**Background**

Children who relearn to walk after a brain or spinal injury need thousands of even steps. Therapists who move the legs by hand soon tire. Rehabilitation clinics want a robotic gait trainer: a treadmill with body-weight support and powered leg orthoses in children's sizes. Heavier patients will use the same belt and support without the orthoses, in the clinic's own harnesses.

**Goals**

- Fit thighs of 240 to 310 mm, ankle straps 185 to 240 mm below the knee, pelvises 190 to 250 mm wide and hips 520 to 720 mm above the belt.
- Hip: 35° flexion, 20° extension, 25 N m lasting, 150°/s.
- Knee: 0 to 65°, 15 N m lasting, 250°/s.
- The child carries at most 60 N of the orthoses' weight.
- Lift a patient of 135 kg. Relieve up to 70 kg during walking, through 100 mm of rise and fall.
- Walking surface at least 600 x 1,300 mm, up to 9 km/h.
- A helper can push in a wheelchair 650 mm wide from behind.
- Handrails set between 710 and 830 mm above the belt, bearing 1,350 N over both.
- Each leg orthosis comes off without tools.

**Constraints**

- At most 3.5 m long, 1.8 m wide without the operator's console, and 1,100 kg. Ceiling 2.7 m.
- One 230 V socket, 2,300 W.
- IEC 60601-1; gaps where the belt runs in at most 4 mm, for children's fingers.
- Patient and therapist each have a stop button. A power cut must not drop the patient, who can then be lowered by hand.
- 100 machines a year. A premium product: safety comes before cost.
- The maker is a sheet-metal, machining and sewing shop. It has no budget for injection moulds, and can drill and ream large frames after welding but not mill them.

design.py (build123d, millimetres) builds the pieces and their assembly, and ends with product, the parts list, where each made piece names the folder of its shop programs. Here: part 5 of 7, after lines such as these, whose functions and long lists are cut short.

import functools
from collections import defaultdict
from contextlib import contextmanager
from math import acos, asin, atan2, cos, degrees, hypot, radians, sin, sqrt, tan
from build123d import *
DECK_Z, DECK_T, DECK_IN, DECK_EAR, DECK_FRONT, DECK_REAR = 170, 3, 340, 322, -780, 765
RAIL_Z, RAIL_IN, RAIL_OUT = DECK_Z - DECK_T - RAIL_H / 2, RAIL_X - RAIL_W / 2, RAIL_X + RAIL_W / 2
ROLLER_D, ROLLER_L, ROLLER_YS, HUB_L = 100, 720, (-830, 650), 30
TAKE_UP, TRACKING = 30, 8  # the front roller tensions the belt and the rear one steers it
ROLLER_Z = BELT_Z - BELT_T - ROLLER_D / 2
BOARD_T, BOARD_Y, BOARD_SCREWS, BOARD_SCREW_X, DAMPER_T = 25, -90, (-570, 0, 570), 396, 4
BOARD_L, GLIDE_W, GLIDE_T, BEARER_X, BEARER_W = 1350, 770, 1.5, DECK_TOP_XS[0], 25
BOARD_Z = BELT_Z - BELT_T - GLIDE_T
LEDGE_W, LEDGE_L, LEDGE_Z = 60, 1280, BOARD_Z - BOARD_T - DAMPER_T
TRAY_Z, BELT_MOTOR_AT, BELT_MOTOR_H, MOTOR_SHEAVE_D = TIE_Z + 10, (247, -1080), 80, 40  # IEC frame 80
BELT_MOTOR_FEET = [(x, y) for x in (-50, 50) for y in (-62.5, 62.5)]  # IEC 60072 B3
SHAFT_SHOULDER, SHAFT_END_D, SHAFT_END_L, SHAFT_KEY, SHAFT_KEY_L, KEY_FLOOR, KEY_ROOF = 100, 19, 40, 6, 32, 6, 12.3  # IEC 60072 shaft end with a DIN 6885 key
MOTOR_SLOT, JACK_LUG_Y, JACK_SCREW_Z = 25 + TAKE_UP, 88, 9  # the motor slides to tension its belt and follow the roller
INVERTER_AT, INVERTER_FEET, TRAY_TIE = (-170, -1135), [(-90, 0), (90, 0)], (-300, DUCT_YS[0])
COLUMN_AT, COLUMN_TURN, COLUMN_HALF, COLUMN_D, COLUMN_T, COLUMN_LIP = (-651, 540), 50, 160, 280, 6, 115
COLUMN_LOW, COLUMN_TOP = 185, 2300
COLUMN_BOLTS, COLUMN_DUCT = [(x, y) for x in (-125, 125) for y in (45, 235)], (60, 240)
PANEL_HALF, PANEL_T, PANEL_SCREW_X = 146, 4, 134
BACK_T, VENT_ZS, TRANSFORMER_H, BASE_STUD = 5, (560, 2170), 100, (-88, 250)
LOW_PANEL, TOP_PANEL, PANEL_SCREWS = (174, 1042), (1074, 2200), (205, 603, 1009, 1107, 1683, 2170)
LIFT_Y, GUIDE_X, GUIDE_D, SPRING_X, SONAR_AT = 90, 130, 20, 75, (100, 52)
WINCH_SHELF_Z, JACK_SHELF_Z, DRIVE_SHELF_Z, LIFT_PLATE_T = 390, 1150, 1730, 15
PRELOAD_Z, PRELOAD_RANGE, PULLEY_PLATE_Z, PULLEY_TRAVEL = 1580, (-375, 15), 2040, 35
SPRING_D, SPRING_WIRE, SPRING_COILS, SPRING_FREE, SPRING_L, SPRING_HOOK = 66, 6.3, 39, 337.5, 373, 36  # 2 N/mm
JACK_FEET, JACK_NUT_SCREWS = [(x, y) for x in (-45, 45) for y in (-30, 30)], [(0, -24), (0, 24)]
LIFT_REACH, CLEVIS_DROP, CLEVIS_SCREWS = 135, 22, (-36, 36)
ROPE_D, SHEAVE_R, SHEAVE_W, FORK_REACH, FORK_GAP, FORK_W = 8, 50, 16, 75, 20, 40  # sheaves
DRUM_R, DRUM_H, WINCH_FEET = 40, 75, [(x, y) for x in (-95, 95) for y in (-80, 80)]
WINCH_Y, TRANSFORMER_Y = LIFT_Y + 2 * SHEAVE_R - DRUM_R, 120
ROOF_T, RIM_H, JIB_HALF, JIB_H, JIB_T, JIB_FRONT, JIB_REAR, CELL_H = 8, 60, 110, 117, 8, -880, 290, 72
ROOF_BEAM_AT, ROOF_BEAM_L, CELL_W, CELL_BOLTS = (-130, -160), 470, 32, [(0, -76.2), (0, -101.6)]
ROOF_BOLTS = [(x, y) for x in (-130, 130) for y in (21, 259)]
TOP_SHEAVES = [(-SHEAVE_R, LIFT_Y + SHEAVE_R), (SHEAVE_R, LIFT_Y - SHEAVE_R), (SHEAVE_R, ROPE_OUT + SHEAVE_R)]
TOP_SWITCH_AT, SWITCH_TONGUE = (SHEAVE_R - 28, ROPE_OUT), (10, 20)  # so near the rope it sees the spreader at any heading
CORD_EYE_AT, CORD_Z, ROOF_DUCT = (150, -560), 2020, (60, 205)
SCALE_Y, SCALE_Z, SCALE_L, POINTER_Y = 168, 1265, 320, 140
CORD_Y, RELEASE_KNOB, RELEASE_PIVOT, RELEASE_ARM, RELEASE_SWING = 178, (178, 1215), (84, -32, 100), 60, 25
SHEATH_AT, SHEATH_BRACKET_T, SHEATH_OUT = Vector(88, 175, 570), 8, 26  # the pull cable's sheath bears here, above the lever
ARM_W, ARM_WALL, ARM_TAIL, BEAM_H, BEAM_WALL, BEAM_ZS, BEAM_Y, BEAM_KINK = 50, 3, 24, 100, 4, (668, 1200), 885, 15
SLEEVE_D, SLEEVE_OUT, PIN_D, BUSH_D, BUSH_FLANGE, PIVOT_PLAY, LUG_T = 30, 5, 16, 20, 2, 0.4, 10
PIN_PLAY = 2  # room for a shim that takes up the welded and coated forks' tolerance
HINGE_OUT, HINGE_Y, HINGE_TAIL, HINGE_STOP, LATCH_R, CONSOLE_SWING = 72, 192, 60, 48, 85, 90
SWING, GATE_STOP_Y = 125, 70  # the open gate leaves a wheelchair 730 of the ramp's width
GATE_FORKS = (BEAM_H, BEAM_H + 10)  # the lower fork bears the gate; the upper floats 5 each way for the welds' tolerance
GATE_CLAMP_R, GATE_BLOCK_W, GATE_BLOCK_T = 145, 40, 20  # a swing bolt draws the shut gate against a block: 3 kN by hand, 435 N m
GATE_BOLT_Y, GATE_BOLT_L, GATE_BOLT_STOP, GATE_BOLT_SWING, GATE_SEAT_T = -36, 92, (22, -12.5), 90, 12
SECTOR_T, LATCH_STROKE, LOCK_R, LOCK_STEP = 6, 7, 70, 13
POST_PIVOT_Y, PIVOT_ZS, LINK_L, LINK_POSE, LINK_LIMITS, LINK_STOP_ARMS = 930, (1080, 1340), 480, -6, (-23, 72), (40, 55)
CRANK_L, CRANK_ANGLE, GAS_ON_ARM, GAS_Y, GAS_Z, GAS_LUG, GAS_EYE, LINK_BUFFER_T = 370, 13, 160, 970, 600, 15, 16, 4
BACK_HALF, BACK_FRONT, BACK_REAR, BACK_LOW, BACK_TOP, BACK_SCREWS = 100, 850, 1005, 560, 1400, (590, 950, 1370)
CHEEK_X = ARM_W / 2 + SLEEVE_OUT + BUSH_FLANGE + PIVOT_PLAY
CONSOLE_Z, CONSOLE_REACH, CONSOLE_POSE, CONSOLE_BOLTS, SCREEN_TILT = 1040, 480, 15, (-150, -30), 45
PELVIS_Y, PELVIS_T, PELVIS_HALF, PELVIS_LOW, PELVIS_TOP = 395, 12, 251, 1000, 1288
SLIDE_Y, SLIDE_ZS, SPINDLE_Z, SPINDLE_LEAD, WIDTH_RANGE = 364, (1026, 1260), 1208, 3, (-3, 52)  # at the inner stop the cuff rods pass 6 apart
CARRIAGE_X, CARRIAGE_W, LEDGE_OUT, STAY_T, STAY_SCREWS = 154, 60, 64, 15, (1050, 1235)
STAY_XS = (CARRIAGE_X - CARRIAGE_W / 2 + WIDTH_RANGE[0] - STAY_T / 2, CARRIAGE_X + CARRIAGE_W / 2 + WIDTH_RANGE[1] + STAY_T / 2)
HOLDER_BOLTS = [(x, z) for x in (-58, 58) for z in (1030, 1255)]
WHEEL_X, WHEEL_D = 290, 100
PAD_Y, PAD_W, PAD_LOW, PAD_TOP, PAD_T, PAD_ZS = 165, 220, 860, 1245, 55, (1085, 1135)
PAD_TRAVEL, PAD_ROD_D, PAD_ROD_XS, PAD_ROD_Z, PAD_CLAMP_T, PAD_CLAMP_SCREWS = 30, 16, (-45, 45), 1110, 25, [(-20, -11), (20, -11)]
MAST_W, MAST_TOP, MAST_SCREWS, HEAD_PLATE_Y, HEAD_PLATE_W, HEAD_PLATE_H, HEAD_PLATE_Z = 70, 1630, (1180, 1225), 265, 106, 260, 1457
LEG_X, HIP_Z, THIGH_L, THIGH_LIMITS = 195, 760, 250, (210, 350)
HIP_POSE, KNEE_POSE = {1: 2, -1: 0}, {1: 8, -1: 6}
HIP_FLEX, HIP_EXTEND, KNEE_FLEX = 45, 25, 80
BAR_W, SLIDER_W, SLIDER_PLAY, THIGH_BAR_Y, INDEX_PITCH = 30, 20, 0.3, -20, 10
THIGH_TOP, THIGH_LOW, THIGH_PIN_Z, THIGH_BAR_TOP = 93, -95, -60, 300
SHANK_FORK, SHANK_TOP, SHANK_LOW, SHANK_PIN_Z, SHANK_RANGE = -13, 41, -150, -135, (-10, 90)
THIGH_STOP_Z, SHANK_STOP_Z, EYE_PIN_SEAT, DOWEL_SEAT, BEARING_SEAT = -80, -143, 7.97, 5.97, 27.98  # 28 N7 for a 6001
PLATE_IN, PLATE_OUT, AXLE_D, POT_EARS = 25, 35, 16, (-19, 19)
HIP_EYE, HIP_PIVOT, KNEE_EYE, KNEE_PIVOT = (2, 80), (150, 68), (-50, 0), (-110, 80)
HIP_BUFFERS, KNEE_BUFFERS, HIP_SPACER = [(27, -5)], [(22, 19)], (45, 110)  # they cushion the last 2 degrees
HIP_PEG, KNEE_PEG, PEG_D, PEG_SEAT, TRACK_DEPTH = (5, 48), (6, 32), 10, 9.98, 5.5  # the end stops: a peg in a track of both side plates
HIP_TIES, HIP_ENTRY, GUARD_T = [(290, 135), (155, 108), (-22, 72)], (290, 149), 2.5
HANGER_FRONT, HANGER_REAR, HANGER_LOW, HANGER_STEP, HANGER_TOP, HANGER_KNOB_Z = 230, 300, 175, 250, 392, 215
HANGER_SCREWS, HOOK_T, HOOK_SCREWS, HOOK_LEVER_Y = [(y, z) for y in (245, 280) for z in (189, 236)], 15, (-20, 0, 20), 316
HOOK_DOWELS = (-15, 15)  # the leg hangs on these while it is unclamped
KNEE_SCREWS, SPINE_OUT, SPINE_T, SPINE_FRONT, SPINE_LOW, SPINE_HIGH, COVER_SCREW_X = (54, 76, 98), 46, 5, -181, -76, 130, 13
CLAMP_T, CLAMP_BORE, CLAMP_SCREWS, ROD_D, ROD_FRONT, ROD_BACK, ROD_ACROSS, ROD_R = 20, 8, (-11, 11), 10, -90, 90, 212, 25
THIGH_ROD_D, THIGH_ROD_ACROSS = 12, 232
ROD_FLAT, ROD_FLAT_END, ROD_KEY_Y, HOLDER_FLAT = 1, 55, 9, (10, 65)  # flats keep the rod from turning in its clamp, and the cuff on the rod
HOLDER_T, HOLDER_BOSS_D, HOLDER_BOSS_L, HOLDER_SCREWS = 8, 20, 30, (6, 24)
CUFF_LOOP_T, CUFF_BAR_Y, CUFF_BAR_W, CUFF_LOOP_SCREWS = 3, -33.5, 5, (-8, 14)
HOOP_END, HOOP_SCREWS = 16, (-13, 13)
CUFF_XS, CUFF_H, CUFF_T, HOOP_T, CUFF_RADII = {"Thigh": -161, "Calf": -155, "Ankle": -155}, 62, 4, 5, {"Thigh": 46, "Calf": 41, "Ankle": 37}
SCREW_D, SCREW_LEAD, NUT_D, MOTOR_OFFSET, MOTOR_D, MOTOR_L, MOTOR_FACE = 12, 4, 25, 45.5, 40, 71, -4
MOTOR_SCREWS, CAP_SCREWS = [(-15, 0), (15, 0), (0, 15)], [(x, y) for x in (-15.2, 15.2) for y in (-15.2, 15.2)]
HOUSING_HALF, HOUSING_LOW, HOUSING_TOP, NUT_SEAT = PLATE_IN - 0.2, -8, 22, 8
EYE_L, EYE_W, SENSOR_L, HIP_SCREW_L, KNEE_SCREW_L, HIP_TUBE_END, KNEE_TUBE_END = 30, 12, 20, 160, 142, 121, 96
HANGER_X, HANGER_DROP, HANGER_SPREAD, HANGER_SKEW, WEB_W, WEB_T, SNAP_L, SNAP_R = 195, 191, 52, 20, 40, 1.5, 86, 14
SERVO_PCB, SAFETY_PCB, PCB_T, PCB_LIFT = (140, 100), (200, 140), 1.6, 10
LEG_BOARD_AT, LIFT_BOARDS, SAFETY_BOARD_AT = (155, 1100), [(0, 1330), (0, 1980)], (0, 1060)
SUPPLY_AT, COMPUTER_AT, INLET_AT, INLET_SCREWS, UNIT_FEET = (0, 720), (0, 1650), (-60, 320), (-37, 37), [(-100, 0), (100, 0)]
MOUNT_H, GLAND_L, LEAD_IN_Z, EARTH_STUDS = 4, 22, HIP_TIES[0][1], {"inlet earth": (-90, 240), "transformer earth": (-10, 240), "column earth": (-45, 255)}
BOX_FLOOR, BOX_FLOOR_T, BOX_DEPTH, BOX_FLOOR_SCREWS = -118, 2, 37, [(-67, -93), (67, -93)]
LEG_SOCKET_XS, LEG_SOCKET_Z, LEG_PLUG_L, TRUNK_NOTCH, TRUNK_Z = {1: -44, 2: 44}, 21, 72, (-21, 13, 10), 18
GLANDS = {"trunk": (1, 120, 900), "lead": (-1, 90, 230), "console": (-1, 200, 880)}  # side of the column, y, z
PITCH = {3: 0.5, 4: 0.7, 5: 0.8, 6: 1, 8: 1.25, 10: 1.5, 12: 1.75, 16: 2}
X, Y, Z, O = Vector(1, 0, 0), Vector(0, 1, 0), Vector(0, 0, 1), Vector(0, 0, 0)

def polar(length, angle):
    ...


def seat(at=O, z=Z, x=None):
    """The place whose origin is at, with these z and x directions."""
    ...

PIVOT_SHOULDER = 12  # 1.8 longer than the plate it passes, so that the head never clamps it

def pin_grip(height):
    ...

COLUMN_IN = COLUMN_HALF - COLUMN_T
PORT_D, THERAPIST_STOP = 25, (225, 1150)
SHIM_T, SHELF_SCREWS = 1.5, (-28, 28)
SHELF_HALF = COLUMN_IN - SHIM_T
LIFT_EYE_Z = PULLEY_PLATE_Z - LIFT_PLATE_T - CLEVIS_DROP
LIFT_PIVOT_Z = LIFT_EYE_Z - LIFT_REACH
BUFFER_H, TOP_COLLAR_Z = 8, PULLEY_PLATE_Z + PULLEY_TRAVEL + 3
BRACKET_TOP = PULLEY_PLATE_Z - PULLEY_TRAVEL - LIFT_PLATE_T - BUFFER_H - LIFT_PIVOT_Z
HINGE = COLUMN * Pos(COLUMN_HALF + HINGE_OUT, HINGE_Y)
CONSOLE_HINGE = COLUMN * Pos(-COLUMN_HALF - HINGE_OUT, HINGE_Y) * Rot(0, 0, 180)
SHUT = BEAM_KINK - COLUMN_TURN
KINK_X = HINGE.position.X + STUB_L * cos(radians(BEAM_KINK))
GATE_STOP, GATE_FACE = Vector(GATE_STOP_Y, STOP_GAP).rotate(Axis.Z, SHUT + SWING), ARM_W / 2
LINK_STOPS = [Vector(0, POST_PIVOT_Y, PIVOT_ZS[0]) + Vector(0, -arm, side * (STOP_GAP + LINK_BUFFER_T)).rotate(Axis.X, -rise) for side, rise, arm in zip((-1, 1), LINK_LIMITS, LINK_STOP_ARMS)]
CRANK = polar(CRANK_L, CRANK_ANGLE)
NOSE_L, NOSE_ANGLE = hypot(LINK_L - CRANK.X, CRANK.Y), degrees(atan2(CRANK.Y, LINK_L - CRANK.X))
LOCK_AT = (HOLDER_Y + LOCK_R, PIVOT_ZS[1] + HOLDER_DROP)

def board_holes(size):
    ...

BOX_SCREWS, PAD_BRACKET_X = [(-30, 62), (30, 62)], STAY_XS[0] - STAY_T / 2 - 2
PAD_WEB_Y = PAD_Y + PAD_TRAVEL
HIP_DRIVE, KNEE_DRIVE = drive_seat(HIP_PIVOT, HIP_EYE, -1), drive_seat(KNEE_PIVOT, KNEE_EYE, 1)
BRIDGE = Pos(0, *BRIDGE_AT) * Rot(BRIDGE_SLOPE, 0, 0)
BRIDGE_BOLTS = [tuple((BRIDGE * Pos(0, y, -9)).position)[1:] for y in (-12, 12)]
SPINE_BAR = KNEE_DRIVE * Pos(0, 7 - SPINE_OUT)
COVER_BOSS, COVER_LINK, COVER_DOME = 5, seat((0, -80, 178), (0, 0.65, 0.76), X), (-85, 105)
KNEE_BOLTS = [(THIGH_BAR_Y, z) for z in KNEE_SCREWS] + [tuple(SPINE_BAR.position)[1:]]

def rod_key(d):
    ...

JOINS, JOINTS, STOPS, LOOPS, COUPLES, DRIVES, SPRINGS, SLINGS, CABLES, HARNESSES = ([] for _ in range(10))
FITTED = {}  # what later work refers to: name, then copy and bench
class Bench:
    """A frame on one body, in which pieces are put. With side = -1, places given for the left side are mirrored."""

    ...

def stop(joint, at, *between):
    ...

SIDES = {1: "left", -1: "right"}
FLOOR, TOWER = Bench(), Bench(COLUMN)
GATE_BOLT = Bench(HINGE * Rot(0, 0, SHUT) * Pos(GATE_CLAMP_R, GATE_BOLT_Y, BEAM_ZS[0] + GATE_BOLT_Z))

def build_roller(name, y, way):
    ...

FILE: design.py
def build_treadmill():
    b = FLOOR
    (front, rim), (rear, _) = build_roller("belt roller", ROLLER_YS[0], Z), build_roller("rear roller", ROLLER_YS[1], Z)
    b.screws("Hex", 8, 70, -Y, *[(x, ROLLER_YS[0] - TAKE_UP - 30, ROLLER_Z) for x in (10 - RAIL_IN, RAIL_IN - 10)])
    b.screws("Hex", 8, 50, Y, *[(x, ROLLER_YS[1] + TRACKING + 30, ROLLER_Z) for x in (10 - RAIL_IN, RAIL_IN - 10)])
    b.several("Deck damper", [(x, BOARD_Y, LEDGE_Z) for x in (-BOARD_SCREW_X, BOARD_SCREW_X)])
    board = b.put("Running deck", (0, BOARD_Y, BOARD_Z), way=Z)
    glide = b.put("Glide sheet", (0, BOARD_Y, BOARD_Z), way=Z, glue=board)
    b.several("Deck bearer", [(x, BOARD_Y, BOARD_Z + GLIDE_T) for x in (-BEARER_X, BEARER_X)], glue=glide)
    b.screws("Countersunk", 6, 45, Z, *[(x, BOARD_Y + y, BOARD_Z) for x in (-BOARD_SCREW_X, BOARD_SCREW_X) for y in BOARD_SCREWS])
    belt = b.put("Running belt", Z * ROLLER_Z, in_place="wound")  # slid over deck and rollers before they are lowered in
    m = b.on(Pos(*BELT_MOTOR_AT, TRAY_Z))
    with m.group("treadmill motor", Z, 200):
        motor = m.put("Treadmill motor", tag="treadmill motor")
        shaft = m.on(seat((SHAFT_SHOULDER, 0, BELT_MOTOR_H), X, Z), "treadmill rotor")
        rotor = shaft.put("Treadmill rotor", also=True)
        shaft.put("Motor key", way=X)
        sheave = shaft.put("Motor sheave", way=Z)
        shaft.screws("Set", 6, 12, X, (KEY_FLOOR + SHAFT_KEY + 12, 0, 10))
    m.several("Motor nut bar", [(0, y, -10) for _, y in BELT_MOTOR_FEET[:2]], way=-Z, travel=15)
    m.screws("Cap", 8, 30, Z, *[(x, y, 10) for x, y in BELT_MOTOR_FEET])
    with m.group("tension screw", Y, 28):
        m.screws("Hex", 8, 70, Y, (0, 76 + 70, JACK_SCREW_Z))
        m.put("Jam nut", (0, JACK_LUG_Y + 12, JACK_SCREW_Z), Y, way=-Y, travel=35)
    drive_belt = b.put("Drive belt", X * (ROLLER_L + HUB_L) / 2, in_place="wound")
    b.put("Inverter", (*INVERTER_AT, TRAY_Z), way=Z, travel=150, tag="inverter")
    FITTED["inverter"][1].screws("Cap", 5, 12, Z, *[(x, y, 4) for x, y in INVERTER_FEET])
    b.joint("treadmill rotor", "hinge", "treadmill rotor", shaft.point(), -X)
    COUPLES.append({"follows": "rear roller", "drive": "belt roller", "between": [rear, front], "belt": belt})
    COUPLES.append({"follows": "treadmill rotor", "drive": "belt roller", "between": [sheave, rim], "belt": drive_belt})
    DRIVES.append({"joint": "belt roller", "by": [motor, rotor], "rated": 17, "peak": 35, "speed": 3050})  # 10 km/h


def build_drive(name, link, pivot, eye, across, lever_body, size):
    """A motor, its belt and the driven ball nut in their swinging housing, and the screw with force sensor and eye."""
    reach = (pivot - eye).length
    b = Bench(seat(pivot, (pivot - eye) / reach, across), f"{name} housing")
    nut, rotor, rod = (b.on(body=f"{name} {part}") for part in ("nut", "rotor", "screw"))
    housing = b.put("Nut housing", tag=f"{name} housing")
    with b.group(f"{name} nut", Z, 60):
        ball_nut = nut.put("Ball nut")
        for z in (NUT_SEAT + 7, NUT_SEAT):
            b.bearing("Nut bearing", Z * z, Z, -Z, nut.body, b.body, housing, ball_nut)
    nut.put("Nut spacer", way=-Z)
    large = nut.put("Nut pulley", way=-Z)
    nut.put("Lock ring", Z * -29, way=-Z)
    nut.screws("Set", 4, 5, X, (NUT_D / 2 + 5, 0, -16.5))
    b.put(f"{size} guide cylinder", way=Z)
    b.screws("Cap", 3, 14, Z, *[(x, y, HOUSING_TOP + 7) for x, y in CAP_SCREWS])
    stator = b.put("Servo motor", (0, MOTOR_OFFSET, MOTOR_FACE), way=Z, tag=f"{name} motor")
    armature = rotor.put("Servo rotor", (0, MOTOR_OFFSET, MOTOR_FACE), also=True)
    b.screws("Cap", 3, 8, -Z, *[(x, MOTOR_OFFSET + y, HOUSING_LOW) for x, y in MOTOR_SCREWS])
    small = rotor.put("Motor pulley", Y * MOTOR_OFFSET, way=-Z)
    rotor.screws("Set", 4, 5, X, (7.5, MOTOR_OFFSET, -26.5))
    belt = b.put("Toothed belt", in_place="wound")  # slipped over the nut pulley, which has no flange
    screw = rod.put(f"{size} ball screw", Z * (EYE_L + SENSOR_L - reach), way=-Z, travel=160)
    rod.put("Force sensor", Z * (EYE_L - reach), way=-Z, tag=f"{name} force")
    with b.group(f"{name} eye", -Z, 30):
        eye_piece = rod.put("Screw eye", Z * -reach)
        rod.put("Needle bearing", (-5, 0, -reach), X, way=X, press=eye_piece)
    Bench(b.frame, link).joint(b.body, "hinge", b.body, O, X)
    b.joint(rod.body, "slide", rod.body, O, Z)
    b.joint(nut.body, "hinge", nut.body, O, Z)
    b.joint(rotor.body, "hinge", rotor.body, Y * MOTOR_OFFSET, Z)
    LOOPS.append({"between": [rod.body, lever_body], "at": eye, "axis": across})
    COUPLES.append({"follows": nut.body, "drive": rod.body, "ratio": -360 / SCREW_LEAD, "between": [ball_nut, screw], "unit": True})
    COUPLES.append({"follows": rotor.body, "drive": nut.body, "between": [small, large], "belt": belt})
    return [stator, armature]


def build_sheave(name, b):
    """A rope sheave on two bearings in its fork."""
    fork = b.put("Sheave fork")
    with b.group(name, -Z, 100):
        sheave = b.put("Rope sheave", z=X, body=name)
        for side in (1, -1):
            b.bearing("Bearing", O, X * side, X * side, b.body, name, sheave)
            b.put("Support washer", X * (side * SHEAVE_W / 2), X * side, way=X * side)
    b.put("Sheave bolt", X * (FORK_W / 2), X, way=X)
    b.joint(name, "hinge", name, O, X)
    return fork


def fit_board(b, piece, tag, size=SERVO_PCB):
    b.several("Board spacer", board_holes(size))
    b.put(piece, Z * PCB_LIFT, way=Z, tag=tag)
    b.screws("Cap", 3, 6, Z, *[(x, y, PCB_LIFT + PCB_T) for x, y in board_holes(size)])


def fit_earth_stud(b, tag):
    b.put("Earth washer", way=Z, travel=10)
    b.screws("Cap", 5, 6, Z, Z * 0.6, tag=tag)


def lug_heights(z, height):
    return [z + side * (pin_grip(height) - LUG_T) / 2 for side in (-1, 1)]


def build_column():
    b = TOWER
    with b.group("column", Z, 100):
        base = b.put("Column base", Z * DECK_Z)
        front = b.put("Column front side", way=Z, weld=base)
        shelves = [b.put("Winch shelf", Z * WINCH_SHELF_Z, way=X, weld=front), b.put("Jack shelf", (0, LIFT_Y, JACK_SHELF_Z), way=X, weld=front)]
        rear = b.put("Column rear side", way=X, weld=[base, *shelves])
        b.put("Column transom", Z * (LOW_PANEL[1] + 3), way=-Y, weld=[front, rear])
        b.put("Column brow", Z * (TOP_PANEL[1] + 3), way=-Y, weld=[front, rear])
        for x, y in ROOF_BOLTS:
            b.put("Roof block", (x, y, COLUMN_TOP), way=Z, weld=rear if x > 0 else front)
        forks = [Bench(HINGE).several(piece, [Z * h for h in lug_heights(z, fork)], way=X, weld=rear) for piece, z, fork in zip(("Latch lug", "Gate lug"), BEAM_ZS, GATE_FORKS)]
        Bench(HINGE * Rot(0, 0, SHUT)).put("Gate block", (GATE_CLAMP_R, -GATE_FACE, BEAM_ZS[0]), way=-Y, weld=forks[0])
        GATE_BOLT.put("Gate bolt seat", Z * (-GAS_EYE / 2), way=Z, weld=forks[0][1])
        b.put("Sheath bracket", SHEATH_AT, way=[X * -60, Y * -250], weld=rear)
        Bench(CONSOLE_HINGE).several("Hinge lug", [Z * h for h in lug_heights(CONSOLE_Z, ARM_W)], way=X, weld=front)
    for x, y in COLUMN_BOLTS:
        b.put("Column washer", (x, y, COLUMN_LOW), way=[Z * 60, X * -x, Y * -300])
        b.screws("Cap", 12, 35, Z, (x, y, COLUMN_LOW + 1), way=[Z * 60, X * -x, Y * -300])
    fit_earth_stud(b.on(Pos(*BASE_STUD, COLUMN_LOW)), "base earth")
    b.put("Load scale", (-COLUMN_HALF, SCALE_Y, SCALE_Z), -X, -Y, way=-X, glue=front)
    b.put("Therapist stop button", (-COLUMN_HALF, *THERAPIST_STOP), -X, way=-X, tag="therapist stop")
    b.put("Button ring nut", (-COLUMN_IN, *THERAPIST_STOP), X, way=[X * 60, Z * -220, Y * -300])
    b.put("Cord fairlead", (COLUMN_HALF, CORD_Y, CORD_Z), X, way=X)
    for name, (side, y, z) in GLANDS.items():
        b.put(f"{name.capitalize()} gland", (side * COLUMN_HALF, y, z), X * side, way=X * side, tag=f"{name} gland")
    b.put("Transformer", (0, TRANSFORMER_Y, COLUMN_LOW), way=-Y, travel=230, tag="transformer")
    b.screws("Cap", 8, 20, Z, (0, TRANSFORMER_Y, COLUMN_LOW + 10), way=[Z * 120, Y * -200])
    w = b.on(Pos(0, WINCH_Y, WINCH_SHELF_Z))
    winch = w.put("Winch", way=-Y, travel=260, tag="winch")
    drum = w.put("Winch drum", (-SHEAVE_R, 0, DRUM_H), X, body="drum", also=True)
    arm = w.on(Pos(RELEASE_PIVOT), "winch release")
    lever = arm.put("Release lever", also=True)
    w.screws("Cap", 8, 20, Z, *[(x, y, 8) for x, y in WINCH_FEET], way=[Z * 320, Y * -300])
    w.put("Proximity switch", (-SHEAVE_R, -78, DRUM_H), -Y, way=-Y, tag="drum switch")
    w.joint("winch", "hinge", "drum", (0, 0, DRUM_H), X, [-720, 570])
    DRIVES.append({"joint": "winch", "by": [winch, drum], "rated": 65, "peak": 120, "speed": 85, "brake": True})
    build_release(arm, lever, winch)


def build_release(arm, lever, winch):
    """The overhead cord and the ball knob each lift the winch's lever."""
    b, pull = TOWER, TOWER.on(seat((-COLUMN_HALF, *RELEASE_KNOB), -X))
    pull.put("Release bush", way=Z)
    pull.put("Release knob", body="release knob", also=True)
    b.on(Pos(0, WINCH_Y, WINCH_SHELF_Z)).joint(arm.body, "hinge", arm.body, RELEASE_PIVOT, X, [0, RELEASE_SWING], holds_by=[lever, winch])
    pull.joint("release knob", "slide", "release knob", O, Z)
    COUPLES.append({"follows": "release knob", "drive": arm.body, "ratio": radians(RELEASE_ARM), "cable": True})
    for angle in (0, RELEASE_SWING):
        stop(arm.body, angle, lever, winch)
    y, z = RELEASE_KNOB
    with b.group("sheath adjuster", [Z * 120, Y * -250]):
        b.put("Sheath adjuster", SHEATH_AT + Z * SHEATH_OUT)
        b.put("Jam nut", SHEATH_AT, way=-Z, travel=12)
    sheath = [("frame", (14 - COLUMN_HALF, y, z), X), ("frame", (-60, y, z - 90), -Z), ("frame", (-20, y, z - 330), (0.6, 0, -0.8)), ("frame", SHEATH_AT + Z * SHEATH_OUT, -Z)]
    wire = [("release knob", *sheath[0][1:]), *sheath[1:], ("frame", SHEATH_AT - Z * SHEATH_BRACKET_T, -Z)]
    CABLES.append({"d": 5, "finish": "black plastic", "through": [[body, b.point(at), b.way(to)] for body, at, to in sheath]})
    cord = [("frame", (*CORD_EYE_AT, COLUMN_TOP - 38), (0.1, 0.7, -0.7)), ("frame", (COLUMN_HALF + 30, CORD_Y - 40, CORD_Z - 4), (-0.1, 1, 0.1)), ("frame", (COLUMN_HALF, CORD_Y, CORD_Z), -X),
            ("frame", (COLUMN_IN - 18, CORD_Y, CORD_Z - 25), -Z), ("frame", (COLUMN_IN - 30, CORD_Y, JACK_SHELF_Z), -Z)]
    for d, finish, way, reach in ((2, "steel", wire, RELEASE_ARM), (5, "#e6c4b8 fabric", cord, RELEASE_ARM + 12)):
        CABLES.append({"d": d, "finish": finish, "through": [[body, b.point(at), b.way(to)] for body, at, to in way] + [[arm.body, arm.point((4, reach, 3)), -Z]]})


def build_lift():
    b, sides = TOWER.on(Pos(0, LIFT_Y)), (-1, 1)
    low, top, shelf = b.on(Pos(Z * PRELOAD_Z), "preload plate"), b.on(Pos(Z * PULLEY_PLATE_Z), "pulley plate"), b.on(Pos(Z * DRIVE_SHELF_Z))
    jack = b.put("Preload motor", Z * (JACK_SHELF_Z - 10), way=[Z * -100, Y * -200], tag="preload motor")
    b.screws("Cap", 8, 20, Z, *[(x, y, JACK_SHELF_Z) for x, y in JACK_FEET])
    spindle = b.put("Preload screw", Z * (JACK_SHELF_Z - 10), way=Z, travel=1250, body="preload screw")
    b.several("Guide rod", [(side * GUIDE_X, 0, JACK_SHELF_Z) for side in sides], travel=1200)
    for side in sides:
        b.screws("Cap", 10, 30, -Z, (side * GUIDE_X, 0, JACK_SHELF_Z - 10), way=[Z * -40, X * (side * -35), Y * -200])

    def collars(z):
        for side in sides:
            c = b.on(Pos(side * GUIDE_X, 0, z) * Rot(0, 0, -side * 35))
            with c.group(f"collar {side * z}", Z, COLUMN_TOP + 10 - z):
                collar = c.put("Stop collar")
                c.screws("Set", 8, 10, -Y, (0, -GUIDE_D / 2 - 10, 7.5))
        return collar

    def bushes(plate, copy):
        return plate.several("Guide bush", [X * (side * GUIDE_X) for side in sides], press=copy)[1]

    under = collars(PRELOAD_Z + PRELOAD_RANGE[0] - 52)
    with b.group("preload plate", Z, 800):
        bush = bushes(low, low.put("Preload plate"))
        low.several("Eye bolt", [X * (side * SPRING_X) for side in sides], x=Y)
    low.put("Load pointer", (-COLUMN_HALF - 1, POINTER_Y - LIFT_Y, -LIFT_PLATE_T / 2), -X, way=-X)
    nut = low.put("Preload nut", way=Z, travel=800)
    low.screws("Cap", 6, 22, Z, *[(x, y, 10) for x, y in JACK_NUT_SCREWS])
    stop("preload", PRELOAD_RANGE[0], bush, under)
    stop("preload", PRELOAD_RANGE[1], bush, collars(PRELOAD_Z + PRELOAD_RANGE[1] + 3))
    b.joint("preload", "slide", low.body, (GUIDE_X, 0, PRELOAD_Z), Z, PRELOAD_RANGE)
    b.joint("preload screw", "hinge", "preload screw", Z * JACK_SHELF_Z, Z)
    b.joint("pulley", "slide", top.body, (GUIDE_X, 0, PULLEY_PLATE_Z), Z, [-PULLEY_TRAVEL, PULLEY_TRAVEL])
    COUPLES.append({"follows": "preload screw", "drive": "preload", "ratio": -90, "between": [spindle, nut], "unit": True})
    DRIVES.append({"joint": "preload", "by": [jack, spindle], "rated": 1570, "peak": 2500, "speed": 25, "brake": True})
    with b.group("dynamic drive", Z, 620):
        shelf.put("Drive shelf")
        with b.group("lift drive", Z, 60):
            motor = build_drive("lift", "frame", b.point(Z * LIFT_PIVOT_Z), b.point(Z * LIFT_EYE_Z), b.way(-X), top.body, "Long")
            clevis = top.put("Drive clevis", Z * -LIFT_PLATE_T, way=Z)
            b.put("Eye pin", (-BAR_W / 2, 0, LIFT_EYE_Z), X, way=X, body=top.body, press=clevis)
        for side in sides:
            with b.group(f"drive bracket {SIDES[side]}", X * side, 40):
                bracket = b.put("Drive bracket", (side * (PLATE_IN + 5), 0, LIFT_PIVOT_Z))
                b.put("Needle bearing", (side * PLATE_IN, 0, LIFT_PIVOT_Z), X * side, way=X * side, press=bracket)
                buffer = b.put("Lift buffer", (side * (PLATE_IN + 5), 0, LIFT_PIVOT_Z + BRACKET_TOP), way=Z)
            shelf.screws("Cap", 6, 25, -Z, *[(side * (PLATE_IN + 5), y, -LIFT_PLATE_T) for y in (-15, 15)])
            b.put("Pivot bolt", (side * (HOUSING_HALF + PIVOT_SHOULDER), 0, LIFT_PIVOT_Z), X * side, way=X * side, body="lift housing")
        shelf.put("Ultrasonic sensor", SONAR_AT, way=Z, tag="preload sensor")
        shelf.put("Ultrasonic sensor", (-SONAR_AT[0], SONAR_AT[1], -LIFT_PLATE_T), -Z, way=-Z, tag="pulley sensor")
    for side in sides:
        shelf.put("Shelf shim", X * (side * (SHELF_HALF + SHIM_T / 2)), way=Z, travel=600)
        shelf.screws("Button", 8, 20, X * side, *[(side * COLUMN_HALF, y, -LIFT_PLATE_T / 2) for y in SHELF_SCREWS])
    for side in sides:
        foot = Vector(side * SPRING_X, 0, PRELOAD_Z + SPRING_HOOK)
        SPRINGS.append({"copy": b.put("Main spring", foot, way=Z, travel=750, body=low.body), "from": [low.body, b.point(foot)], "to": [top.body, b.point(foot + Z * SPRING_L)]})
    with b.group("pulley plate", Z, 340):
        plate = top.put("Pulley plate")
        bush = bushes(top, plate)
        top.several("Eye bolt", [(side * SPRING_X, 0, -LIFT_PLATE_T) for side in sides], -Z, x=Y)
        with b.group("moving fork", Z, 40):
            build_sheave("moving sheave", top.on(seat(Z * FORK_REACH, -Z, Y)))
        top.screws("Countersunk", 12, 30, -Z, Z * -LIFT_PLATE_T)
    top.screws("Cap", 6, 25, Z, *[(0, y) for y in CLEVIS_SCREWS], travel=320)
    DRIVES.append({"joint": "pulley", "by": motor, "rated": 480, "peak": 1500, "speed": 250})  # beside the springs, which bear the steady load
    stop("pulley", -PULLEY_TRAVEL, plate, buffer)
    stop("pulley", PULLEY_TRAVEL, bush, collars(TOP_COLLAR_Z))
    b.several("Stop sleeve", [(side * GUIDE_X, 0, TOP_COLLAR_Z + 15) for side in sides], travel=220)


def build_electrics():
    b = TOWER

    def wall(at):
        return b.on(seat((at[0], COLUMN_D, at[1]), -Y, X))

    with b.group("electrics", Y, 100):
        b.put("Back panel", Y * COLUMN_D)
        wall(INLET_AT).put("Mains inlet", way=-Z, tag="inlet")
        wall(INLET_AT).screws("Button", 4, 8, -Z, *[(x, 0, -BACK_T - 3) for x in INLET_SCREWS])
        for piece, at, tag in (("Power supply", SUPPLY_AT, "supply"), ("Control computer", COMPUTER_AT, "computer")):
            wall(at).put(piece, way=Z, tag=tag)
            wall(at).several("Earth washer", [(x, y, 3) for x, y in UNIT_FEET])
            wall(at).screws("Cap", 5, 8, Z, *[(x, y, 3.6) for x, y in UNIT_FEET])
        for tag, at in EARTH_STUDS.items():
            fit_earth_stud(wall(at), tag)
        fit_board(wall(SAFETY_BOARD_AT), "Safety board", "safety board", SAFETY_PCB)
        for at, tag in zip(LIFT_BOARDS, ("winch board", "lift board")):
            fit_board(wall(at), "Servo board", tag)
    b.screws("Button", 5, 12, Y, *[(x, COLUMN_D + BACK_T, z) for x in (-PANEL_SCREW_X, PANEL_SCREW_X) for z in PANEL_SCREWS])


SHEAVE_Z = COLUMN_TOP + ROOF_T + JIB_H - JIB_T - FORK_REACH


def build_jib():
    b, deck = TOWER.on(Pos(Z * COLUMN_TOP)), COLUMN_TOP + ROOF_T
    with b.group("jib", Z, 120):
        roof = b.put("Roof")
        jib = b.put("Jib", Z * ROOF_T, way=Z, weld=roof)
        b.several("Jib cap", [(0, JIB_FRONT - 2, ROOF_T), (0, JIB_REAR + 2, ROOF_T)], weld=[jib, roof], travel=130)
        brace = FLOOR.on(Pos(*ROOF_BEAM_AT, deck + BEAM_H / 2))
        with brace.group("roof beam", Z, 130):
            beam = brace.put("Roof beam", weld=roof)
            for out in (X, -X):
                brace.put("Beam cap", out * (ROOF_BEAM_L / 2), x=out, way=out, weld=beam)
        for piece in ("Front rim", "Rear rim"):
            FLOOR.put(piece, Z * deck, way=Z, travel=130, weld=roof)
        TOWER.put("Cell block", (*TOP_SHEAVES[2], SHEAVE_Z + FORK_REACH - CELL_H), way=[Z * -10, X * 6, Z * -120], weld=jib)
        for name, (x, y), drop in zip(("winch sheave", "column sheave", "jib sheave"), TOP_SHEAVES, (0, 0, CELL_H)):
            s = TOWER.on(Pos(x, y, SHEAVE_Z - drop))
            with s.group(f"{name} fork", -Z, 140):
                build_sheave(name, s)
                if drop:
                    s.put("Rope load cell", Z * FORK_REACH, way=Z, tag="load cell")
                    s.screws("Cap", 12, 45, Z, Z * (FORK_REACH + CELL_W))
        s.screws("Cap", 12, 55, -Z, *[(x, y, FORK_REACH) for x, y in CELL_BOLTS])
        b.screws("Cap", 12, 25, Z, *[(x, y, ROOF_T + JIB_H) for x, y in TOP_SHEAVES[:2]])
        b.put("Proximity switch", TOP_SWITCH_AT, -Z, way=-Z, tag="top switch")
        b.put("Eye bolt", CORD_EYE_AT, -Z, way=-Z)
        b.put("Roof bush", ROOF_DUCT, -Z, way=-Z, tag="roof bush", press=roof)
    b.screws("Cap", 12, 30, Z, *[(x, y, ROOF_T) for x, y in ROOF_BOLTS])
    b.screws("Cap", 10, 30, Z, (-GUIDE_X, LIFT_Y, ROOF_T), (GUIDE_X, LIFT_Y, ROOF_T))


def fit_bushes(b, sleeve, height):
    for side in (1, -1):
        b.put("Pivot bush", Z * (side * (height / 2 + SLEEVE_OUT)), Z * side, way=Z * side, press=sleeve)


def fit_pin(b, height, at=O, clip=X):
    pin = b.put({ARM_W: "Short pin", GATE_FORKS[0]: "Long pin", GATE_FORKS[1]: "Upper gate pin"}[height], Vector(at) + Z * (pin_grip(height) / 2), way=Z, travel=pin_grip(height) + 8)
    b.put("Pin shim", Vector(at) - Z * (pin_grip(height) / 2), -Z, way=[Z * -8, clip * 60])
    b.put("Pin clip", Vector(at) - Z * (pin_grip(height) / 2 + PIN_PLAY + 1.3), x=-clip, way=clip, travel=20, snap=pin)
    return pin


def link_seat(z):
    return seat((0, POST_PIVOT_Y, z), -X, -Y) * Rot(0, 0, LINK_POSE)


GATE, HOLDER = Bench(body="swing arm"), Bench(body="pelvis")
FOLDED = {"left hip": -20, "right hip": -20, "left knee": 60, "right knee": 60}
PARKED = {"parallelogram": LINK_LIMITS[1] - LINK_POSE}  # the hanging legs then pass inside the left post, and their knees above it


def build_support():
    b, hinge = GATE, Bench(HINGE)
    with b.group("swing arm", polar(1, BEAM_KINK + 50), 240):
        spine = b.put("Post spine", Y * BACK_REAR)
        foot = b.on(seat((0, GAS_Y, GAS_Z), X, -Z))
        foot.put("Gas spring foot", way=-Y, weld=spine)
        cheeks = {side: b.put("Post cheek", X * (side * (CHEEK_X + LUG_T / 2)), way=-Y, weld=spine) for side in (1, -1)}
        for side, cheek in cheeks.items():
            b.several("Post lid", [Z * (BACK_LOW + 2), Z * (BACK_TOP - 2)], Z * side, x=X * side, way=X * side, weld=[cheek, spine])
        stubs, sleeves = [], []
        for z in BEAM_ZS:
            beam = b.put("Swing beam", (KINK_X, BEAM_Y, z), way=-X, weld=cheeks[-1])
            s = b.on(HINGE * Pos(Z * z) * Rot(0, 0, SHUT))
            stubs.append(s.put("Swing stub", way=-X, weld=beam))
            s.put("Beam cap", X * -HINGE_TAIL, x=-X, way=-X, weld=stubs[-1])
            sleeves.append((s, s.put("Long sleeve", way=Z, travel=120, weld=stubs[-1])))
        sector = sleeves[0][0].put("Latch sector", Z * (BEAM_H / 2), way=Z, weld=stubs[0])
        ear = sleeves[0][0].put("Gate ear", (GATE_CLAMP_R, GATE_FACE), way=Y, weld=stubs[0])
        for s, sleeve in sleeves:
            fit_bushes(s, sleeve, BEAM_H)
    for z, fork in zip(BEAM_ZS, GATE_FORKS):
        fit_pin(hinge.on(Pos(Z * z)), fork)
    stop("swing arm", 0, stubs[0], "Gate block-1")
    stop("swing arm", SWING, stubs[1], fit_pin(hinge.on(Pos(Z * BEAM_ZS[1])), GATE_FORKS[1], GATE_STOP))
    fit_plunger(hinge.on(Pos(LATCH_R, 0, BEAM_ZS[0] + pin_grip(BEAM_H) / 2)), "latch", "Latch", LATCH_STROKE)
    unbolted = fit_gate_bolt(ear)
    hinge.joint("swing arm", "hinge", b.body, Z * BEAM_ZS[0], Z, [0, SWING], after={"winch": -700, **PARKED, **unbolted, "latch": LATCH_STROKE}, holds_by=["Latch pin-1", sector])

    lower, upper = Bench(link_seat(PIVOT_ZS[0]), "lower link"), Bench(link_seat(PIVOT_ZS[1]), "upper link")
    crank = upper.on(Rot(0, 0, CRANK_ANGLE))
    head = lower.on(Pos(GAS_ON_ARM, -ARM_W / 2 - GAS_LUG))
    for link in (lower, upper):
        with (lower if link is lower else crank).group(link.body, X, 130):
            if link is lower:
                tubes = [link.put("Lower link")] * 2
                head.put("Gas spring lug", way=-Y, weld=tubes[0])
            else:
                tubes = [crank.put("Upper link")]
                tubes.append(link.put("Upper link nose", CRANK, x=polar(1, -NOSE_ANGLE), way=X, weld=tubes[0]))
                link.put("Lock sector", (LINK_L, 0, -ARM_W / 2 - SECTOR_T), way=-Z, weld=tubes[1])
            sleeves = [link.put("Short sleeve", X * x, way=Z, travel=70, weld=tube) for x, tube in zip((0, LINK_L), tubes)]
            tail, nose = (X, X) if link is lower else (polar(1, CRANK_ANGLE), polar(1, -NOSE_ANGLE))
            for pivot, out, tube in zip((O, X * LINK_L), (-tail, nose), tubes):
                link.put("Arm cap", pivot + out * ARM_TAIL, x=out, way=out, weld=tube)
            for x, sleeve in zip((0, LINK_L), sleeves):
                fit_bushes(link.on(Pos(x, 0)), sleeve, ARM_W)
        fit_pin(link.on(body=b.body), ARM_W)
    limits = [rise - LINK_POSE for rise in LINK_LIMITS]
    for angle, at in zip(limits, LINK_STOPS):
        stop("parallelogram", angle, "Lower link-1", b.put("Link buffer", at, X, way=Vector(0, -0.9, 0.4 if angle > 0 else -0.4), travel=120))
        fit_pin(b.on(seat(at, -X, -Z)), ARM_W)
    along = (head.point() - foot.point()).normalized()
    cylinder = b.put("Gas cylinder", foot.point(), X, along, way=Vector(0, -0.8, -0.6), travel=250, body="gas cylinder")
    rod = b.put("Gas rod", head.point(), X, along, body="gas rod", also=True)
    for end in (foot, head):
        end.put("Gas spring bolt", Z * (GAS_EYE / 2 + 0.25), way=Z, travel=130)
    with HOLDER.group("holder", -Y, 80):
        web = HOLDER.put("Holder web", Y * (PELVIS_Y + PELVIS_T))
        HOLDER.several("Holder cheek", [X * (side * (CHEEK_X + LUG_T / 2)) for side in (1, -1)], way=Y, weld=web)
    for link in (lower, upper):
        fit_pin(link.on(Pos(LINK_L, 0), HOLDER.body), ARM_W, clip=-X)
    fit_plunger(HOLDER.on(seat((CHEEK_X + LUG_T, *LOCK_AT), X)), "parallelogram lock", "Latch", LATCH_STROKE, out=LATCH_STROKE)  # at rest while she walks
    b.joint("parallelogram", "hinge", lower.body, lower.point(), -X, limits, after={"winch": -700, **FOLDED}, holds_by=[cylinder, rod])  # its low end serves the shortest legs
    b.joint(upper.body, "hinge", upper.body, upper.point(), -X)
    lower.joint("holder", "hinge", HOLDER.body, X * LINK_L, Z)
    b.joint("gas cylinder", "hinge", "gas cylinder", foot.point(), X)
    Bench(body="gas cylinder").joint("gas rod", "slide", "gas rod", foot.point() + along * 300, along)
    LOOPS.append({"between": [upper.body, HOLDER.body], "at": upper.point(X * LINK_L), "axis": X})
    LOOPS.append({"between": ["gas rod", lower.body], "at": head.point(), "axis": X})
    for side, name in SIDES.items():
        b.put(f"{name.capitalize()} post cover", way=-Y, travel=170)
        b.screws("Button", 5, 12, X * side, *[(side * BACK_HALF, BACK_REAR - 5, z) for z in BACK_SCREWS])


def fit_plunger(b, name, kind, stroke, out=0):
    body = b.put(f"{kind} plunger", way=Z, travel=30)
    pin = b.put(f"{kind} pin", Z * out, body=name, also=True)
    b.joint(name, "slide", name, O, Z, [-out, stroke - out], holds_by=[pin, body])
    return pin

def fit_gate_bolt(ear):
    """Gives the setting at which it frees the gate."""
    b, face, eased = GATE_BOLT, Y * (GATE_FACE + LUG_T - GATE_BOLT_Y), {"gate knob": 2 * 360}
    catch, = b.screws("Cap", 8, 10, Z, (*GATE_BOLT_STOP, -GAS_EYE / 2))
    bolt = b.put("Gate bolt", way=[Y * -35, Z * 60], body="gate bolt")
    b.put("Gas spring bolt", Z * (GAS_EYE / 2 + 0.25), way=Z)
    knob = b.put("Gate knob", face, Y, way=Y, body="gate knob")
    b.joint("gate bolt", "hinge", "gate bolt", O, -Z, [0, GATE_BOLT_SWING], after=eased, holds_by=[knob, ear])
    b.on(body="gate bolt").joint("gate knob", "screw", "gate knob", face, Y, [0, 13 * 360], pitch=PITCH[12], comes_out=True)
    stop("gate bolt", 0, bolt, ear)
    stop("gate bolt", GATE_BOLT_SWING, bolt, catch)
    return {**eased, "gate bolt": GATE_BOLT_SWING}


def build_back_pad():
    b, pad = HOLDER, HOLDER.on(Pos(Y * PAD_Y), "back pad")
    web = b.on(Pos(0, PAD_WEB_Y, PAD_ROD_Z))
    with b.group("back pad", -Y, 80):
        bracket = b.put("Pad bracket")
        clamp = web.put("Pad clamp", Y * 4, way=Y)
        web.screws("Countersunk", 6, 16, -Y, *[(x, 0, z) for x, z in PAD_CLAMP_SCREWS])
        rods = pad.several("Pad rod", [(x, 0, PAD_ROD_Z) for x in PAD_ROD_XS], Y, travel=70)
        plate = pad.put("Pad plate", way=-Y)
        pad.screws("Countersunk", 8, 20, -Y, *[(x, -6, PAD_ROD_Z) for x in PAD_ROD_XS])
        pad.put("Back pad", (0, -6, (PAD_LOW + PAD_TOP) / 2), -Y, way=-Y, glue=plate)
        web.put("Clamp lever", (0, 4 + PAD_CLAMP_T / 2, 18), x=Y, way=Z)
    web.joint("pad depth", "slide", pad.body, (PAD_ROD_XS[1], 4 + PAD_CLAMP_T / 2), Y, [-PAD_TRAVEL, PAD_TRAVEL], after={"winch": -700}, holds_by=[clamp, rods[1]])
    stop("pad depth", -PAD_TRAVEL, rods[1], clamp)
    stop("pad depth", PAD_TRAVEL, plate, bracket)


def channels(side):
    """Each joint's channel on its leg's board: the knee has the outer one."""
    return dict(zip(("knee", "hip"), (1, 2)[::side]))


def fit_leg_sockets(box, side):
    name = SIDES[side]
    with box.group(f"{name} sockets", Z):
        box.put("Socket plate")
        for joint, channel in channels(side).items():
            at = Vector(LEG_SOCKET_XS[channel], BOX_FLOOR, LEG_SOCKET_Z)
            box.put(f"{joint.capitalize()} socket", at, -Y, X, way=-Y, tag=f"{name} {joint} socket")
            box.put("Socket nut", at + Y * BOX_FLOOR_T, Y, X, way=Y)
        box.put("Trunk grommet", way=Z, tag=f"{name} trunk grommet")
    box.screws("Cap", 4, 12, Z, *[(x, y, BOX_FLOOR_T) for x, y in BOX_FLOOR_SCREWS])


def build_pelvis():
    b, rear, wheels = HOLDER, PELVIS_Y + PELVIS_T, []

    def stay(s, x, name):
        with s.group(name, X, 90):
            copy = s.put("Pelvis stay", (x, SLIDE_Y))
            s.put("Spindle bush", (x, SLIDE_Y, SPINDLE_Z), X, way=X, press=copy)
        s.screws("Cap", 6, 22, Y, *[(x, rear, z) for z in STAY_SCREWS])
        return copy

    with b.group("pelvis frame", -Y, 100):
        b.put("Pelvis plate", Y * PELVIS_Y)
        b.put("Mast", Y * PELVIS_Y, way=-Y)
        b.screws("Cap", 8, 20, -Y, *[(0, PELVIS_Y - 10, z) for z in MAST_SCREWS])
        inner = {side: stay(Bench(body=b.body, side=side), STAY_XS[0], f"{name} inner stay") for side, name in SIDES.items()}
        build_back_pad()
        for side, name in SIDES.items():
            s = Bench(body=b.body, side=side)
            c, w = s.on(Pos(CARRIAGE_X, 0), f"{name} carrier"), s.on(Pos(0, SLIDE_Y, SPINDLE_Z), f"{name} handwheel")
            s.screws("Button", 6, 30, X, *[(STAY_XS[0] + STAY_T / 2, SLIDE_Y, z) for z in PAD_ZS])
            s.several("Lock nut", [(PAD_BRACKET_X - 2, SLIDE_Y, z) for z in PAD_ZS], -X, travel=20)
            with s.group(c.body, X, 120):
                carrier = c.put(f"{name.capitalize()} carrier")
                c.several("Carriage bush", [(0, SLIDE_Y, z) for z in SLIDE_ZS], X, press=carrier)
                nut = c.put("Width nut", (11 - CARRIAGE_W / 2, SLIDE_Y, SPINDLE_Z), -X, Y, way=-X)
                c.screws("Cap", 4, 12, -X, *[(6 - CARRIAGE_W / 2, SLIDE_Y + y, SPINDLE_Z) for y in (-15, 15)])
                screw = w.put("Width screw", O, X, Z, way=X, travel=130)
            outer = stay(s, STAY_XS[1], f"{name} outer stay")
            wheels.append(w)
            s.joint(f"{name} width", "slide", c.body, (CARRIAGE_X, SLIDE_Y, SLIDE_ZS[1]), X, WIDTH_RANGE, holds_by=[nut, screw])
            s.joint(w.body, "hinge", w.body, (STAY_XS[1], SLIDE_Y, SPINDLE_Z), X)
            COUPLES.append({"follows": w.body, "drive": f"{name} width", "ratio": -360 / SPINDLE_LEAD, "between": [screw, nut], "unit": True})
            for at, end in zip(WIDTH_RANGE, (inner[side], outer)):
                stop(f"{name} width", at, carrier, end)
            box = b.on(seat((side * LEG_BOARD_AT[0], rear, LEG_BOARD_AT[1]), Y, -X))
            fit_board(box, "Servo board", f"{name} board")
            fit_leg_sockets(box, side)
        b.several("Pelvis guide", [(0, SLIDE_Y, z) for z in SLIDE_ZS], X, travel=520)
        b.screws("Set", 6, 12, -Y, *[(side * x, SLIDE_Y - 22, z) for side in SIDES for x in STAY_XS for z in SLIDE_ZS])
        for w in wheels:
            w.put("Width collar", X * (PELVIS_HALF + 0.2), X, Z, way=X, travel=70)
            w.screws("Set", 5, 6, Z, (PELVIS_HALF + 5.2, 0, 11))
            w.put("Handwheel", X * WHEEL_X, X, Z, way=X)
            w.screws("Set", 5, 8, Z, (WHEEL_X + 6, 0, 12))
        arm = b.on(Pos(Z * (HEAD_PLATE_Z + 12)))
        arm.put("Mast arm", way=-Y)
        arm.screws("Cap", 5, 20, Y, (-14, PELVIS_Y), (14, PELVIS_Y))
        plate = b.put("Upper pad plate", (0, HEAD_PLATE_Y, HEAD_PLATE_Z), way=-Y)
        arm.screws("Button", 5, 12, -Y, (-14, HEAD_PLATE_Y - 4), (14, HEAD_PLATE_Y - 4))
        b.put("Hook tape", (0, HEAD_PLATE_Y - 4, HEAD_PLATE_Z + 86), way=-Y, glue=plate)
    b.screws("Cap", 8, 20, Y, *[(x, rear + 10, z) for x, z in HOLDER_BOLTS])


def leg_benches(side):
    name = SIDES[side]
    hip = Bench(Pos(side * LEG_X, 0, HIP_Z), f"{name} carrier", side)
    thigh = hip.on(Rot(-HIP_POSE[side], 0, 0), f"{name} thigh")
    knee = thigh.on(Pos(0, 0, -THIGH_L), f"{name} knee unit")
    shank = knee.on(Rot(KNEE_POSE[side], 0, 0), f"{name} shank")
    return hip, thigh, knee, shank, shank.on(body=f"{name} ankle bar")


def fit_side_plate(b, name, joint, way, pivot, moving):
    """The inner (-1) or outer (1) plate of a joint with its bearings; gives the main bearing's inner ring."""
    with b.group(f"{name} {'outer' if way > 0 else 'inner'} plate", X * way, 40):
        plate = b.put(f"{SIDES[way * b.side].capitalize()} {joint} plate", tag=f"{name} plate" if way > 0 else f"{name} inner plate")
        inner, _ = b.bearing("Bearing", X * (way * PLATE_IN), X * way, X * -way, moving, b.body, plate)
        b.put("Needle bearing", (way * PLATE_IN, *pivot), X * way, way=X * way, press=plate)
        if joint == "hip" and way > 0:
            b.put("Tie saddle", (PLATE_IN, *HIP_ENTRY), -X, (0, -1, -1.1), way=-X, tag=f"{name} saddle")
            b.screws("Button", 3, 8, -X, (PLATE_IN - 1, *HIP_ENTRY))
    return inner


def close_joint(b, name, joint, pivot, buffers, bolts, axle, inner_ring, moving):
    pins = b.several("Buffer pin", [(-PLATE_IN - 5, *at) for at in buffers], X, press=FITTED[f"{name} inner plate"][0])
    for at, pin in zip(buffers, pins):
        b.put("Joint buffer", (0, *at), X, way=X, press=pin)
    JOINS.extend([ring_copy, axle, "press"] for ring_copy in (inner_ring, fit_side_plate(b, name, joint, 1, pivot, moving)))
    for way in (1, -1):
        b.screws("Cap", 6, 16, X * way, *[(way * (PLATE_OUT - 6), *at) for at in bolts])
        b.put("Pivot bolt", (way * (HOUSING_HALF + PIVOT_SHOULDER), *pivot), X * way, way=X * way, body=f"{name} housing")
    b.put("Potentiometer", X * PLATE_OUT, X, Y, way=X, tag=f"{name} angle")
    b.put("Potentiometer shaft", X * PLATE_OUT, X, body=moving, also=True, press=axle)
    b.screws("Button", 4, 10, X, *[(PLATE_OUT + 3, y, 0) for y in POT_EARS])


def build_leg(side):  # every metal thread of the legs, the lift and the treadmill is set with thread lock
    name, (hip, thigh, knee, shank, ankle) = SIDES[side], leg_benches(side)
    with hip.group(f"{name} leg", [Z * 12, Y * -100]):
        hip_ring = fit_side_plate(hip, f"{name} hip", "hip", -1, HIP_PIVOT, thigh.body)
        hip.put("Leg hanger", way=X)
        hip.on(BRIDGE).put("Hip bridge", way=X)
        hip.put("Plate spacer", (0, *HIP_SPACER), way=X)
        with thigh.group(thigh.body, X, 70):  # axle, peg and eye pin are pressed in on the bench, with the tube on an anvil
            tube = thigh.put("Thigh tube")
            hip_axle = thigh.put("Joint axle", z=X, way=X, press=tube)
            hip_peg = thigh.put("Stop peg", (0, *HIP_PEG), X, way=X, press=tube)
            thigh.screws("Set", 5, 6, Y, (0, AXLE_D / 2 + 6))
            with hip.on(HIP_DRIVE).group(f"{name} hip drive", Z, 30):
                hip_motor = build_drive(f"{name} hip", hip.body, hip.point((0, *HIP_PIVOT)), thigh.point((0, *HIP_EYE)), -X, thigh.body, "Long")
            thigh.put("Eye pin", (-BAR_W / 2, *HIP_EYE), X, way=X, press=tube)
        close_joint(hip, f"{name} hip", "hip", HIP_PIVOT, HIP_BUFFERS, HANGER_SCREWS + BRIDGE_BOLTS + [HIP_SPACER], hip_axle, hip_ring, thigh.body)
        with hip.group(f"{name} hook", Z, 30):
            hook = hip.put("Hanger hook", Z * HANGER_TOP)
            hip.several("Hook dowel", [(x, HOOK_LEVER_Y, HANGER_TOP + HOOK_T) for x in HOOK_DOWELS], -Z, Z, press=hook)
        hip.screws("Cap", 6, 16, Z, *[(x, HANGER_FRONT + 18, HANGER_TOP + HOOK_T - 10) for x in HOOK_SCREWS])
        with knee.group(knee.body, -Z, 170):
            knee_ring = fit_side_plate(knee, f"{name} knee", "knee", -1, KNEE_PIVOT, shank.body)
            bar = knee.put("Thigh bar", Y * THIGH_BAR_Y, way=X)
            knee.on(SPINE_BAR).put("Plate spacer", way=X)
            with shank.group(shank.body, X, 70):
                lever = shank.put("Knee lever")
                shin = shank.put("Shank tube", way=-Z)
                knee_axle = shank.put("Joint axle", z=X, way=X, press=[lever, shin])
                knee_peg = shank.put("Stop peg", (0, *KNEE_PEG), X, way=X, press=[lever, shin])
                shank.screws("Set", 5, 6, Y, (0, AXLE_D / 2 + 6))
                with knee.on(KNEE_DRIVE).group(f"{name} knee drive", Z, 30):
                    knee_motor = build_drive(f"{name} knee", knee.body, knee.point((0, *KNEE_PIVOT)), shank.point((0, *KNEE_EYE)), X, shank.body, "Short")
                shank.put("Eye pin", (-BAR_W / 2, *KNEE_EYE), X, way=X, press=lever)
            close_joint(knee, f"{name} knee", "knee", KNEE_PIVOT, KNEE_BUFFERS, KNEE_BOLTS, knee_axle, knee_ring, shank.body)
            knee.put("Cover spine", way=-KNEE_DRIVE.y_axis.direction)
            knee.on(KNEE_DRIVE).screws("Button", 5, 12, -Y, (0, -SPINE_OUT - SPINE_T))
        thigh_screw, = thigh.screws("Set", 4, 8, -Y, (0, THIGH_BAR_Y - BAR_W / 2 - 0.5, THIGH_STOP_Z))
        thigh_pin = fit_plunger(thigh.on(seat((BAR_W / 2, THIGH_BAR_Y, THIGH_PIN_Z), X)), f"{name} thigh pin", "Index", 6)
        slider = ankle.put("Shank bar", way=-Z, travel=100)
        end_screw, = shank.screws("Set", 4, 8, Y, (0, BAR_W / 2 + 0.5, SHANK_STOP_Z))
        shank_pin = fit_plunger(shank.on(seat((BAR_W / 2, 0, SHANK_PIN_Z), X)), f"{name} shank pin", "Index", 6)
    hip.put("Clamp lever", (0, HOOK_LEVER_Y, HANGER_TOP + HOOK_T), x=polar(1, -112), way=Z, travel=32)
    hip.put("Ball knob", (0, HANGER_REAR + 18, HANGER_KNOB_Z), Y, way=[Y * 34, Z * -120])
    for joint, b, moves, axis, limits, peg in (("hip", hip, thigh, -X, [-HIP_EXTEND - HIP_POSE[side], HIP_FLEX - HIP_POSE[side]], hip_peg),
                                               ("knee", knee, shank, X, [-KNEE_POSE[side], KNEE_FLEX - KNEE_POSE[side]], knee_peg)):
        b.joint(f"{name} {joint}", "hinge", moves.body, O, axis * side, limits)
        for angle in limits:
            stop(f"{name} {joint}", angle, peg, FITTED[f"{name} {joint} plate"][0])
    thigh.joint(f"{name} thigh length", "slide", knee.body, (0, THIGH_BAR_Y, THIGH_PIN_Z), -Z, [length - THIGH_L for length in THIGH_LIMITS],
                after={"winch": -700, "parallelogram": 20, f"{name} thigh pin": 6}, holds_by=[thigh_pin, bar])
    shank.joint(f"{name} shank length", "slide", ankle.body, Z * SHANK_PIN_Z, -Z, SHANK_RANGE, after={f"{name} shank pin": 6}, holds_by=[shank_pin, slider])
    stop(f"{name} thigh length", THIGH_LIMITS[0] - THIGH_L, bar, tube)
    stop(f"{name} thigh length", THIGH_LIMITS[1] - THIGH_L, bar, thigh_screw)
    stop(f"{name} shank length", SHANK_RANGE[0], slider, shin)
    stop(f"{name} shank length", SHANK_RANGE[1], slider, end_screw)
    DRIVES.append({"joint": f"{name} hip", "by": hip_motor, "rated": 38, "peak": 48, "speed": 170})  # 0.18 N m, 2:1, lead 4, lever 80; the lever shortens to 47 at full flexion
    DRIVES.append({"joint": f"{name} knee", "by": knee_motor, "rated": 24, "peak": 30, "speed": 290})  # lever 50; it shortens to 37 at full flexion


def fit_clamp(b, screw, piece="Rod clamp", rod=ROD_D):
    with b.group(f"{b.body} clamp", X, 60):
        clamp = b.put(piece, O, Z * b.side, X, tag="rod clamp")
        FITTED["rod clamp"][1].put("Rod key pin", rod_key(rod), X, way=X, press=clamp)
    b.screws("Cap", 5, screw, X, *[(CLAMP_T - 4.5, 0, z) for z in CLAMP_SCREWS])


def fit_cuff(b, clamp_x, size):
    """b stands on the leg's plane, level with the rod."""
    up, radius, x = Z * b.side, CUFF_RADII[size], CUFF_XS[size]
    rod_piece, boss_piece, d = ("Thigh cuff rod", "Thigh holder boss", THIGH_ROD_D) if size == "Thigh" else ("Cuff rod", "Holder boss", ROD_D)
    limb, inner = X * (x + HOOP_T + radius), x - HOLDER_T
    anchor = limb + (HOOP_END / 2, radius + HOOP_T + WEB_T)
    with b.group(f"{b.body} cuff", Y, 130):
        holder = b.put("Cuff holder", X * x, up, X)
        b.put(boss_piece, (inner, ROD_BACK), X, up, way=Y, weld=holder)
        hoop = b.put(f"{size} hoop", limb, up, X, way=X, weld=holder)
        b.put("Cuff loop", X * inner, up, X, way=-X)
        b.screws("Button", 4, 10, -X, *[(inner - CUFF_LOOP_T, y) for y in CUFF_LOOP_SCREWS])
        liner = b.put(f"{size} cuff", limb, up, X, way=Z, glue=hoop)
        strap = b.put(f"{size} cuff strap", limb, up, X, in_place="threaded", sew=liner)
        b.put(f"{size} hook tape", limb, up, X, way=Z, sew=strap)  # liner, strap and tape are sewn flat beforehand
        b.put("Cuff strap plate", anchor, way=Y)
        b.screws("Button", 4, 8, Y, *[anchor + (0, 2, z) for z in HOOP_SCREWS])
        rod = b.put(rod_piece, X * (clamp_x + CLAMP_BORE), up, X, way=X)
        b.screws("Set", 5, 6, up, *[Vector(inner + along, ROD_BACK) + up * (d / 2 - ROD_FLAT + 6) for along in HOLDER_SCREWS])
    b.put("Cuff lever", X * (clamp_x + CLAMP_BORE + d / 2 + 12), X, Y if size == "Thigh" else Z * b.side, way=X)
    if size != "Thigh":
        b.put("Setting ring", (clamp_x + CLAMP_BORE, -15), -Y, way=-Y, travel=90, press=rod)


def fit_cover_screw(b, way):
    b.put("Cover washer", (way * COVER_SCREW_X, 0, COVER_BOSS), way=Z, travel=15)
    b.screws("Button", 5, 12, Z, (way * COVER_SCREW_X, 0, COVER_BOSS + 1))
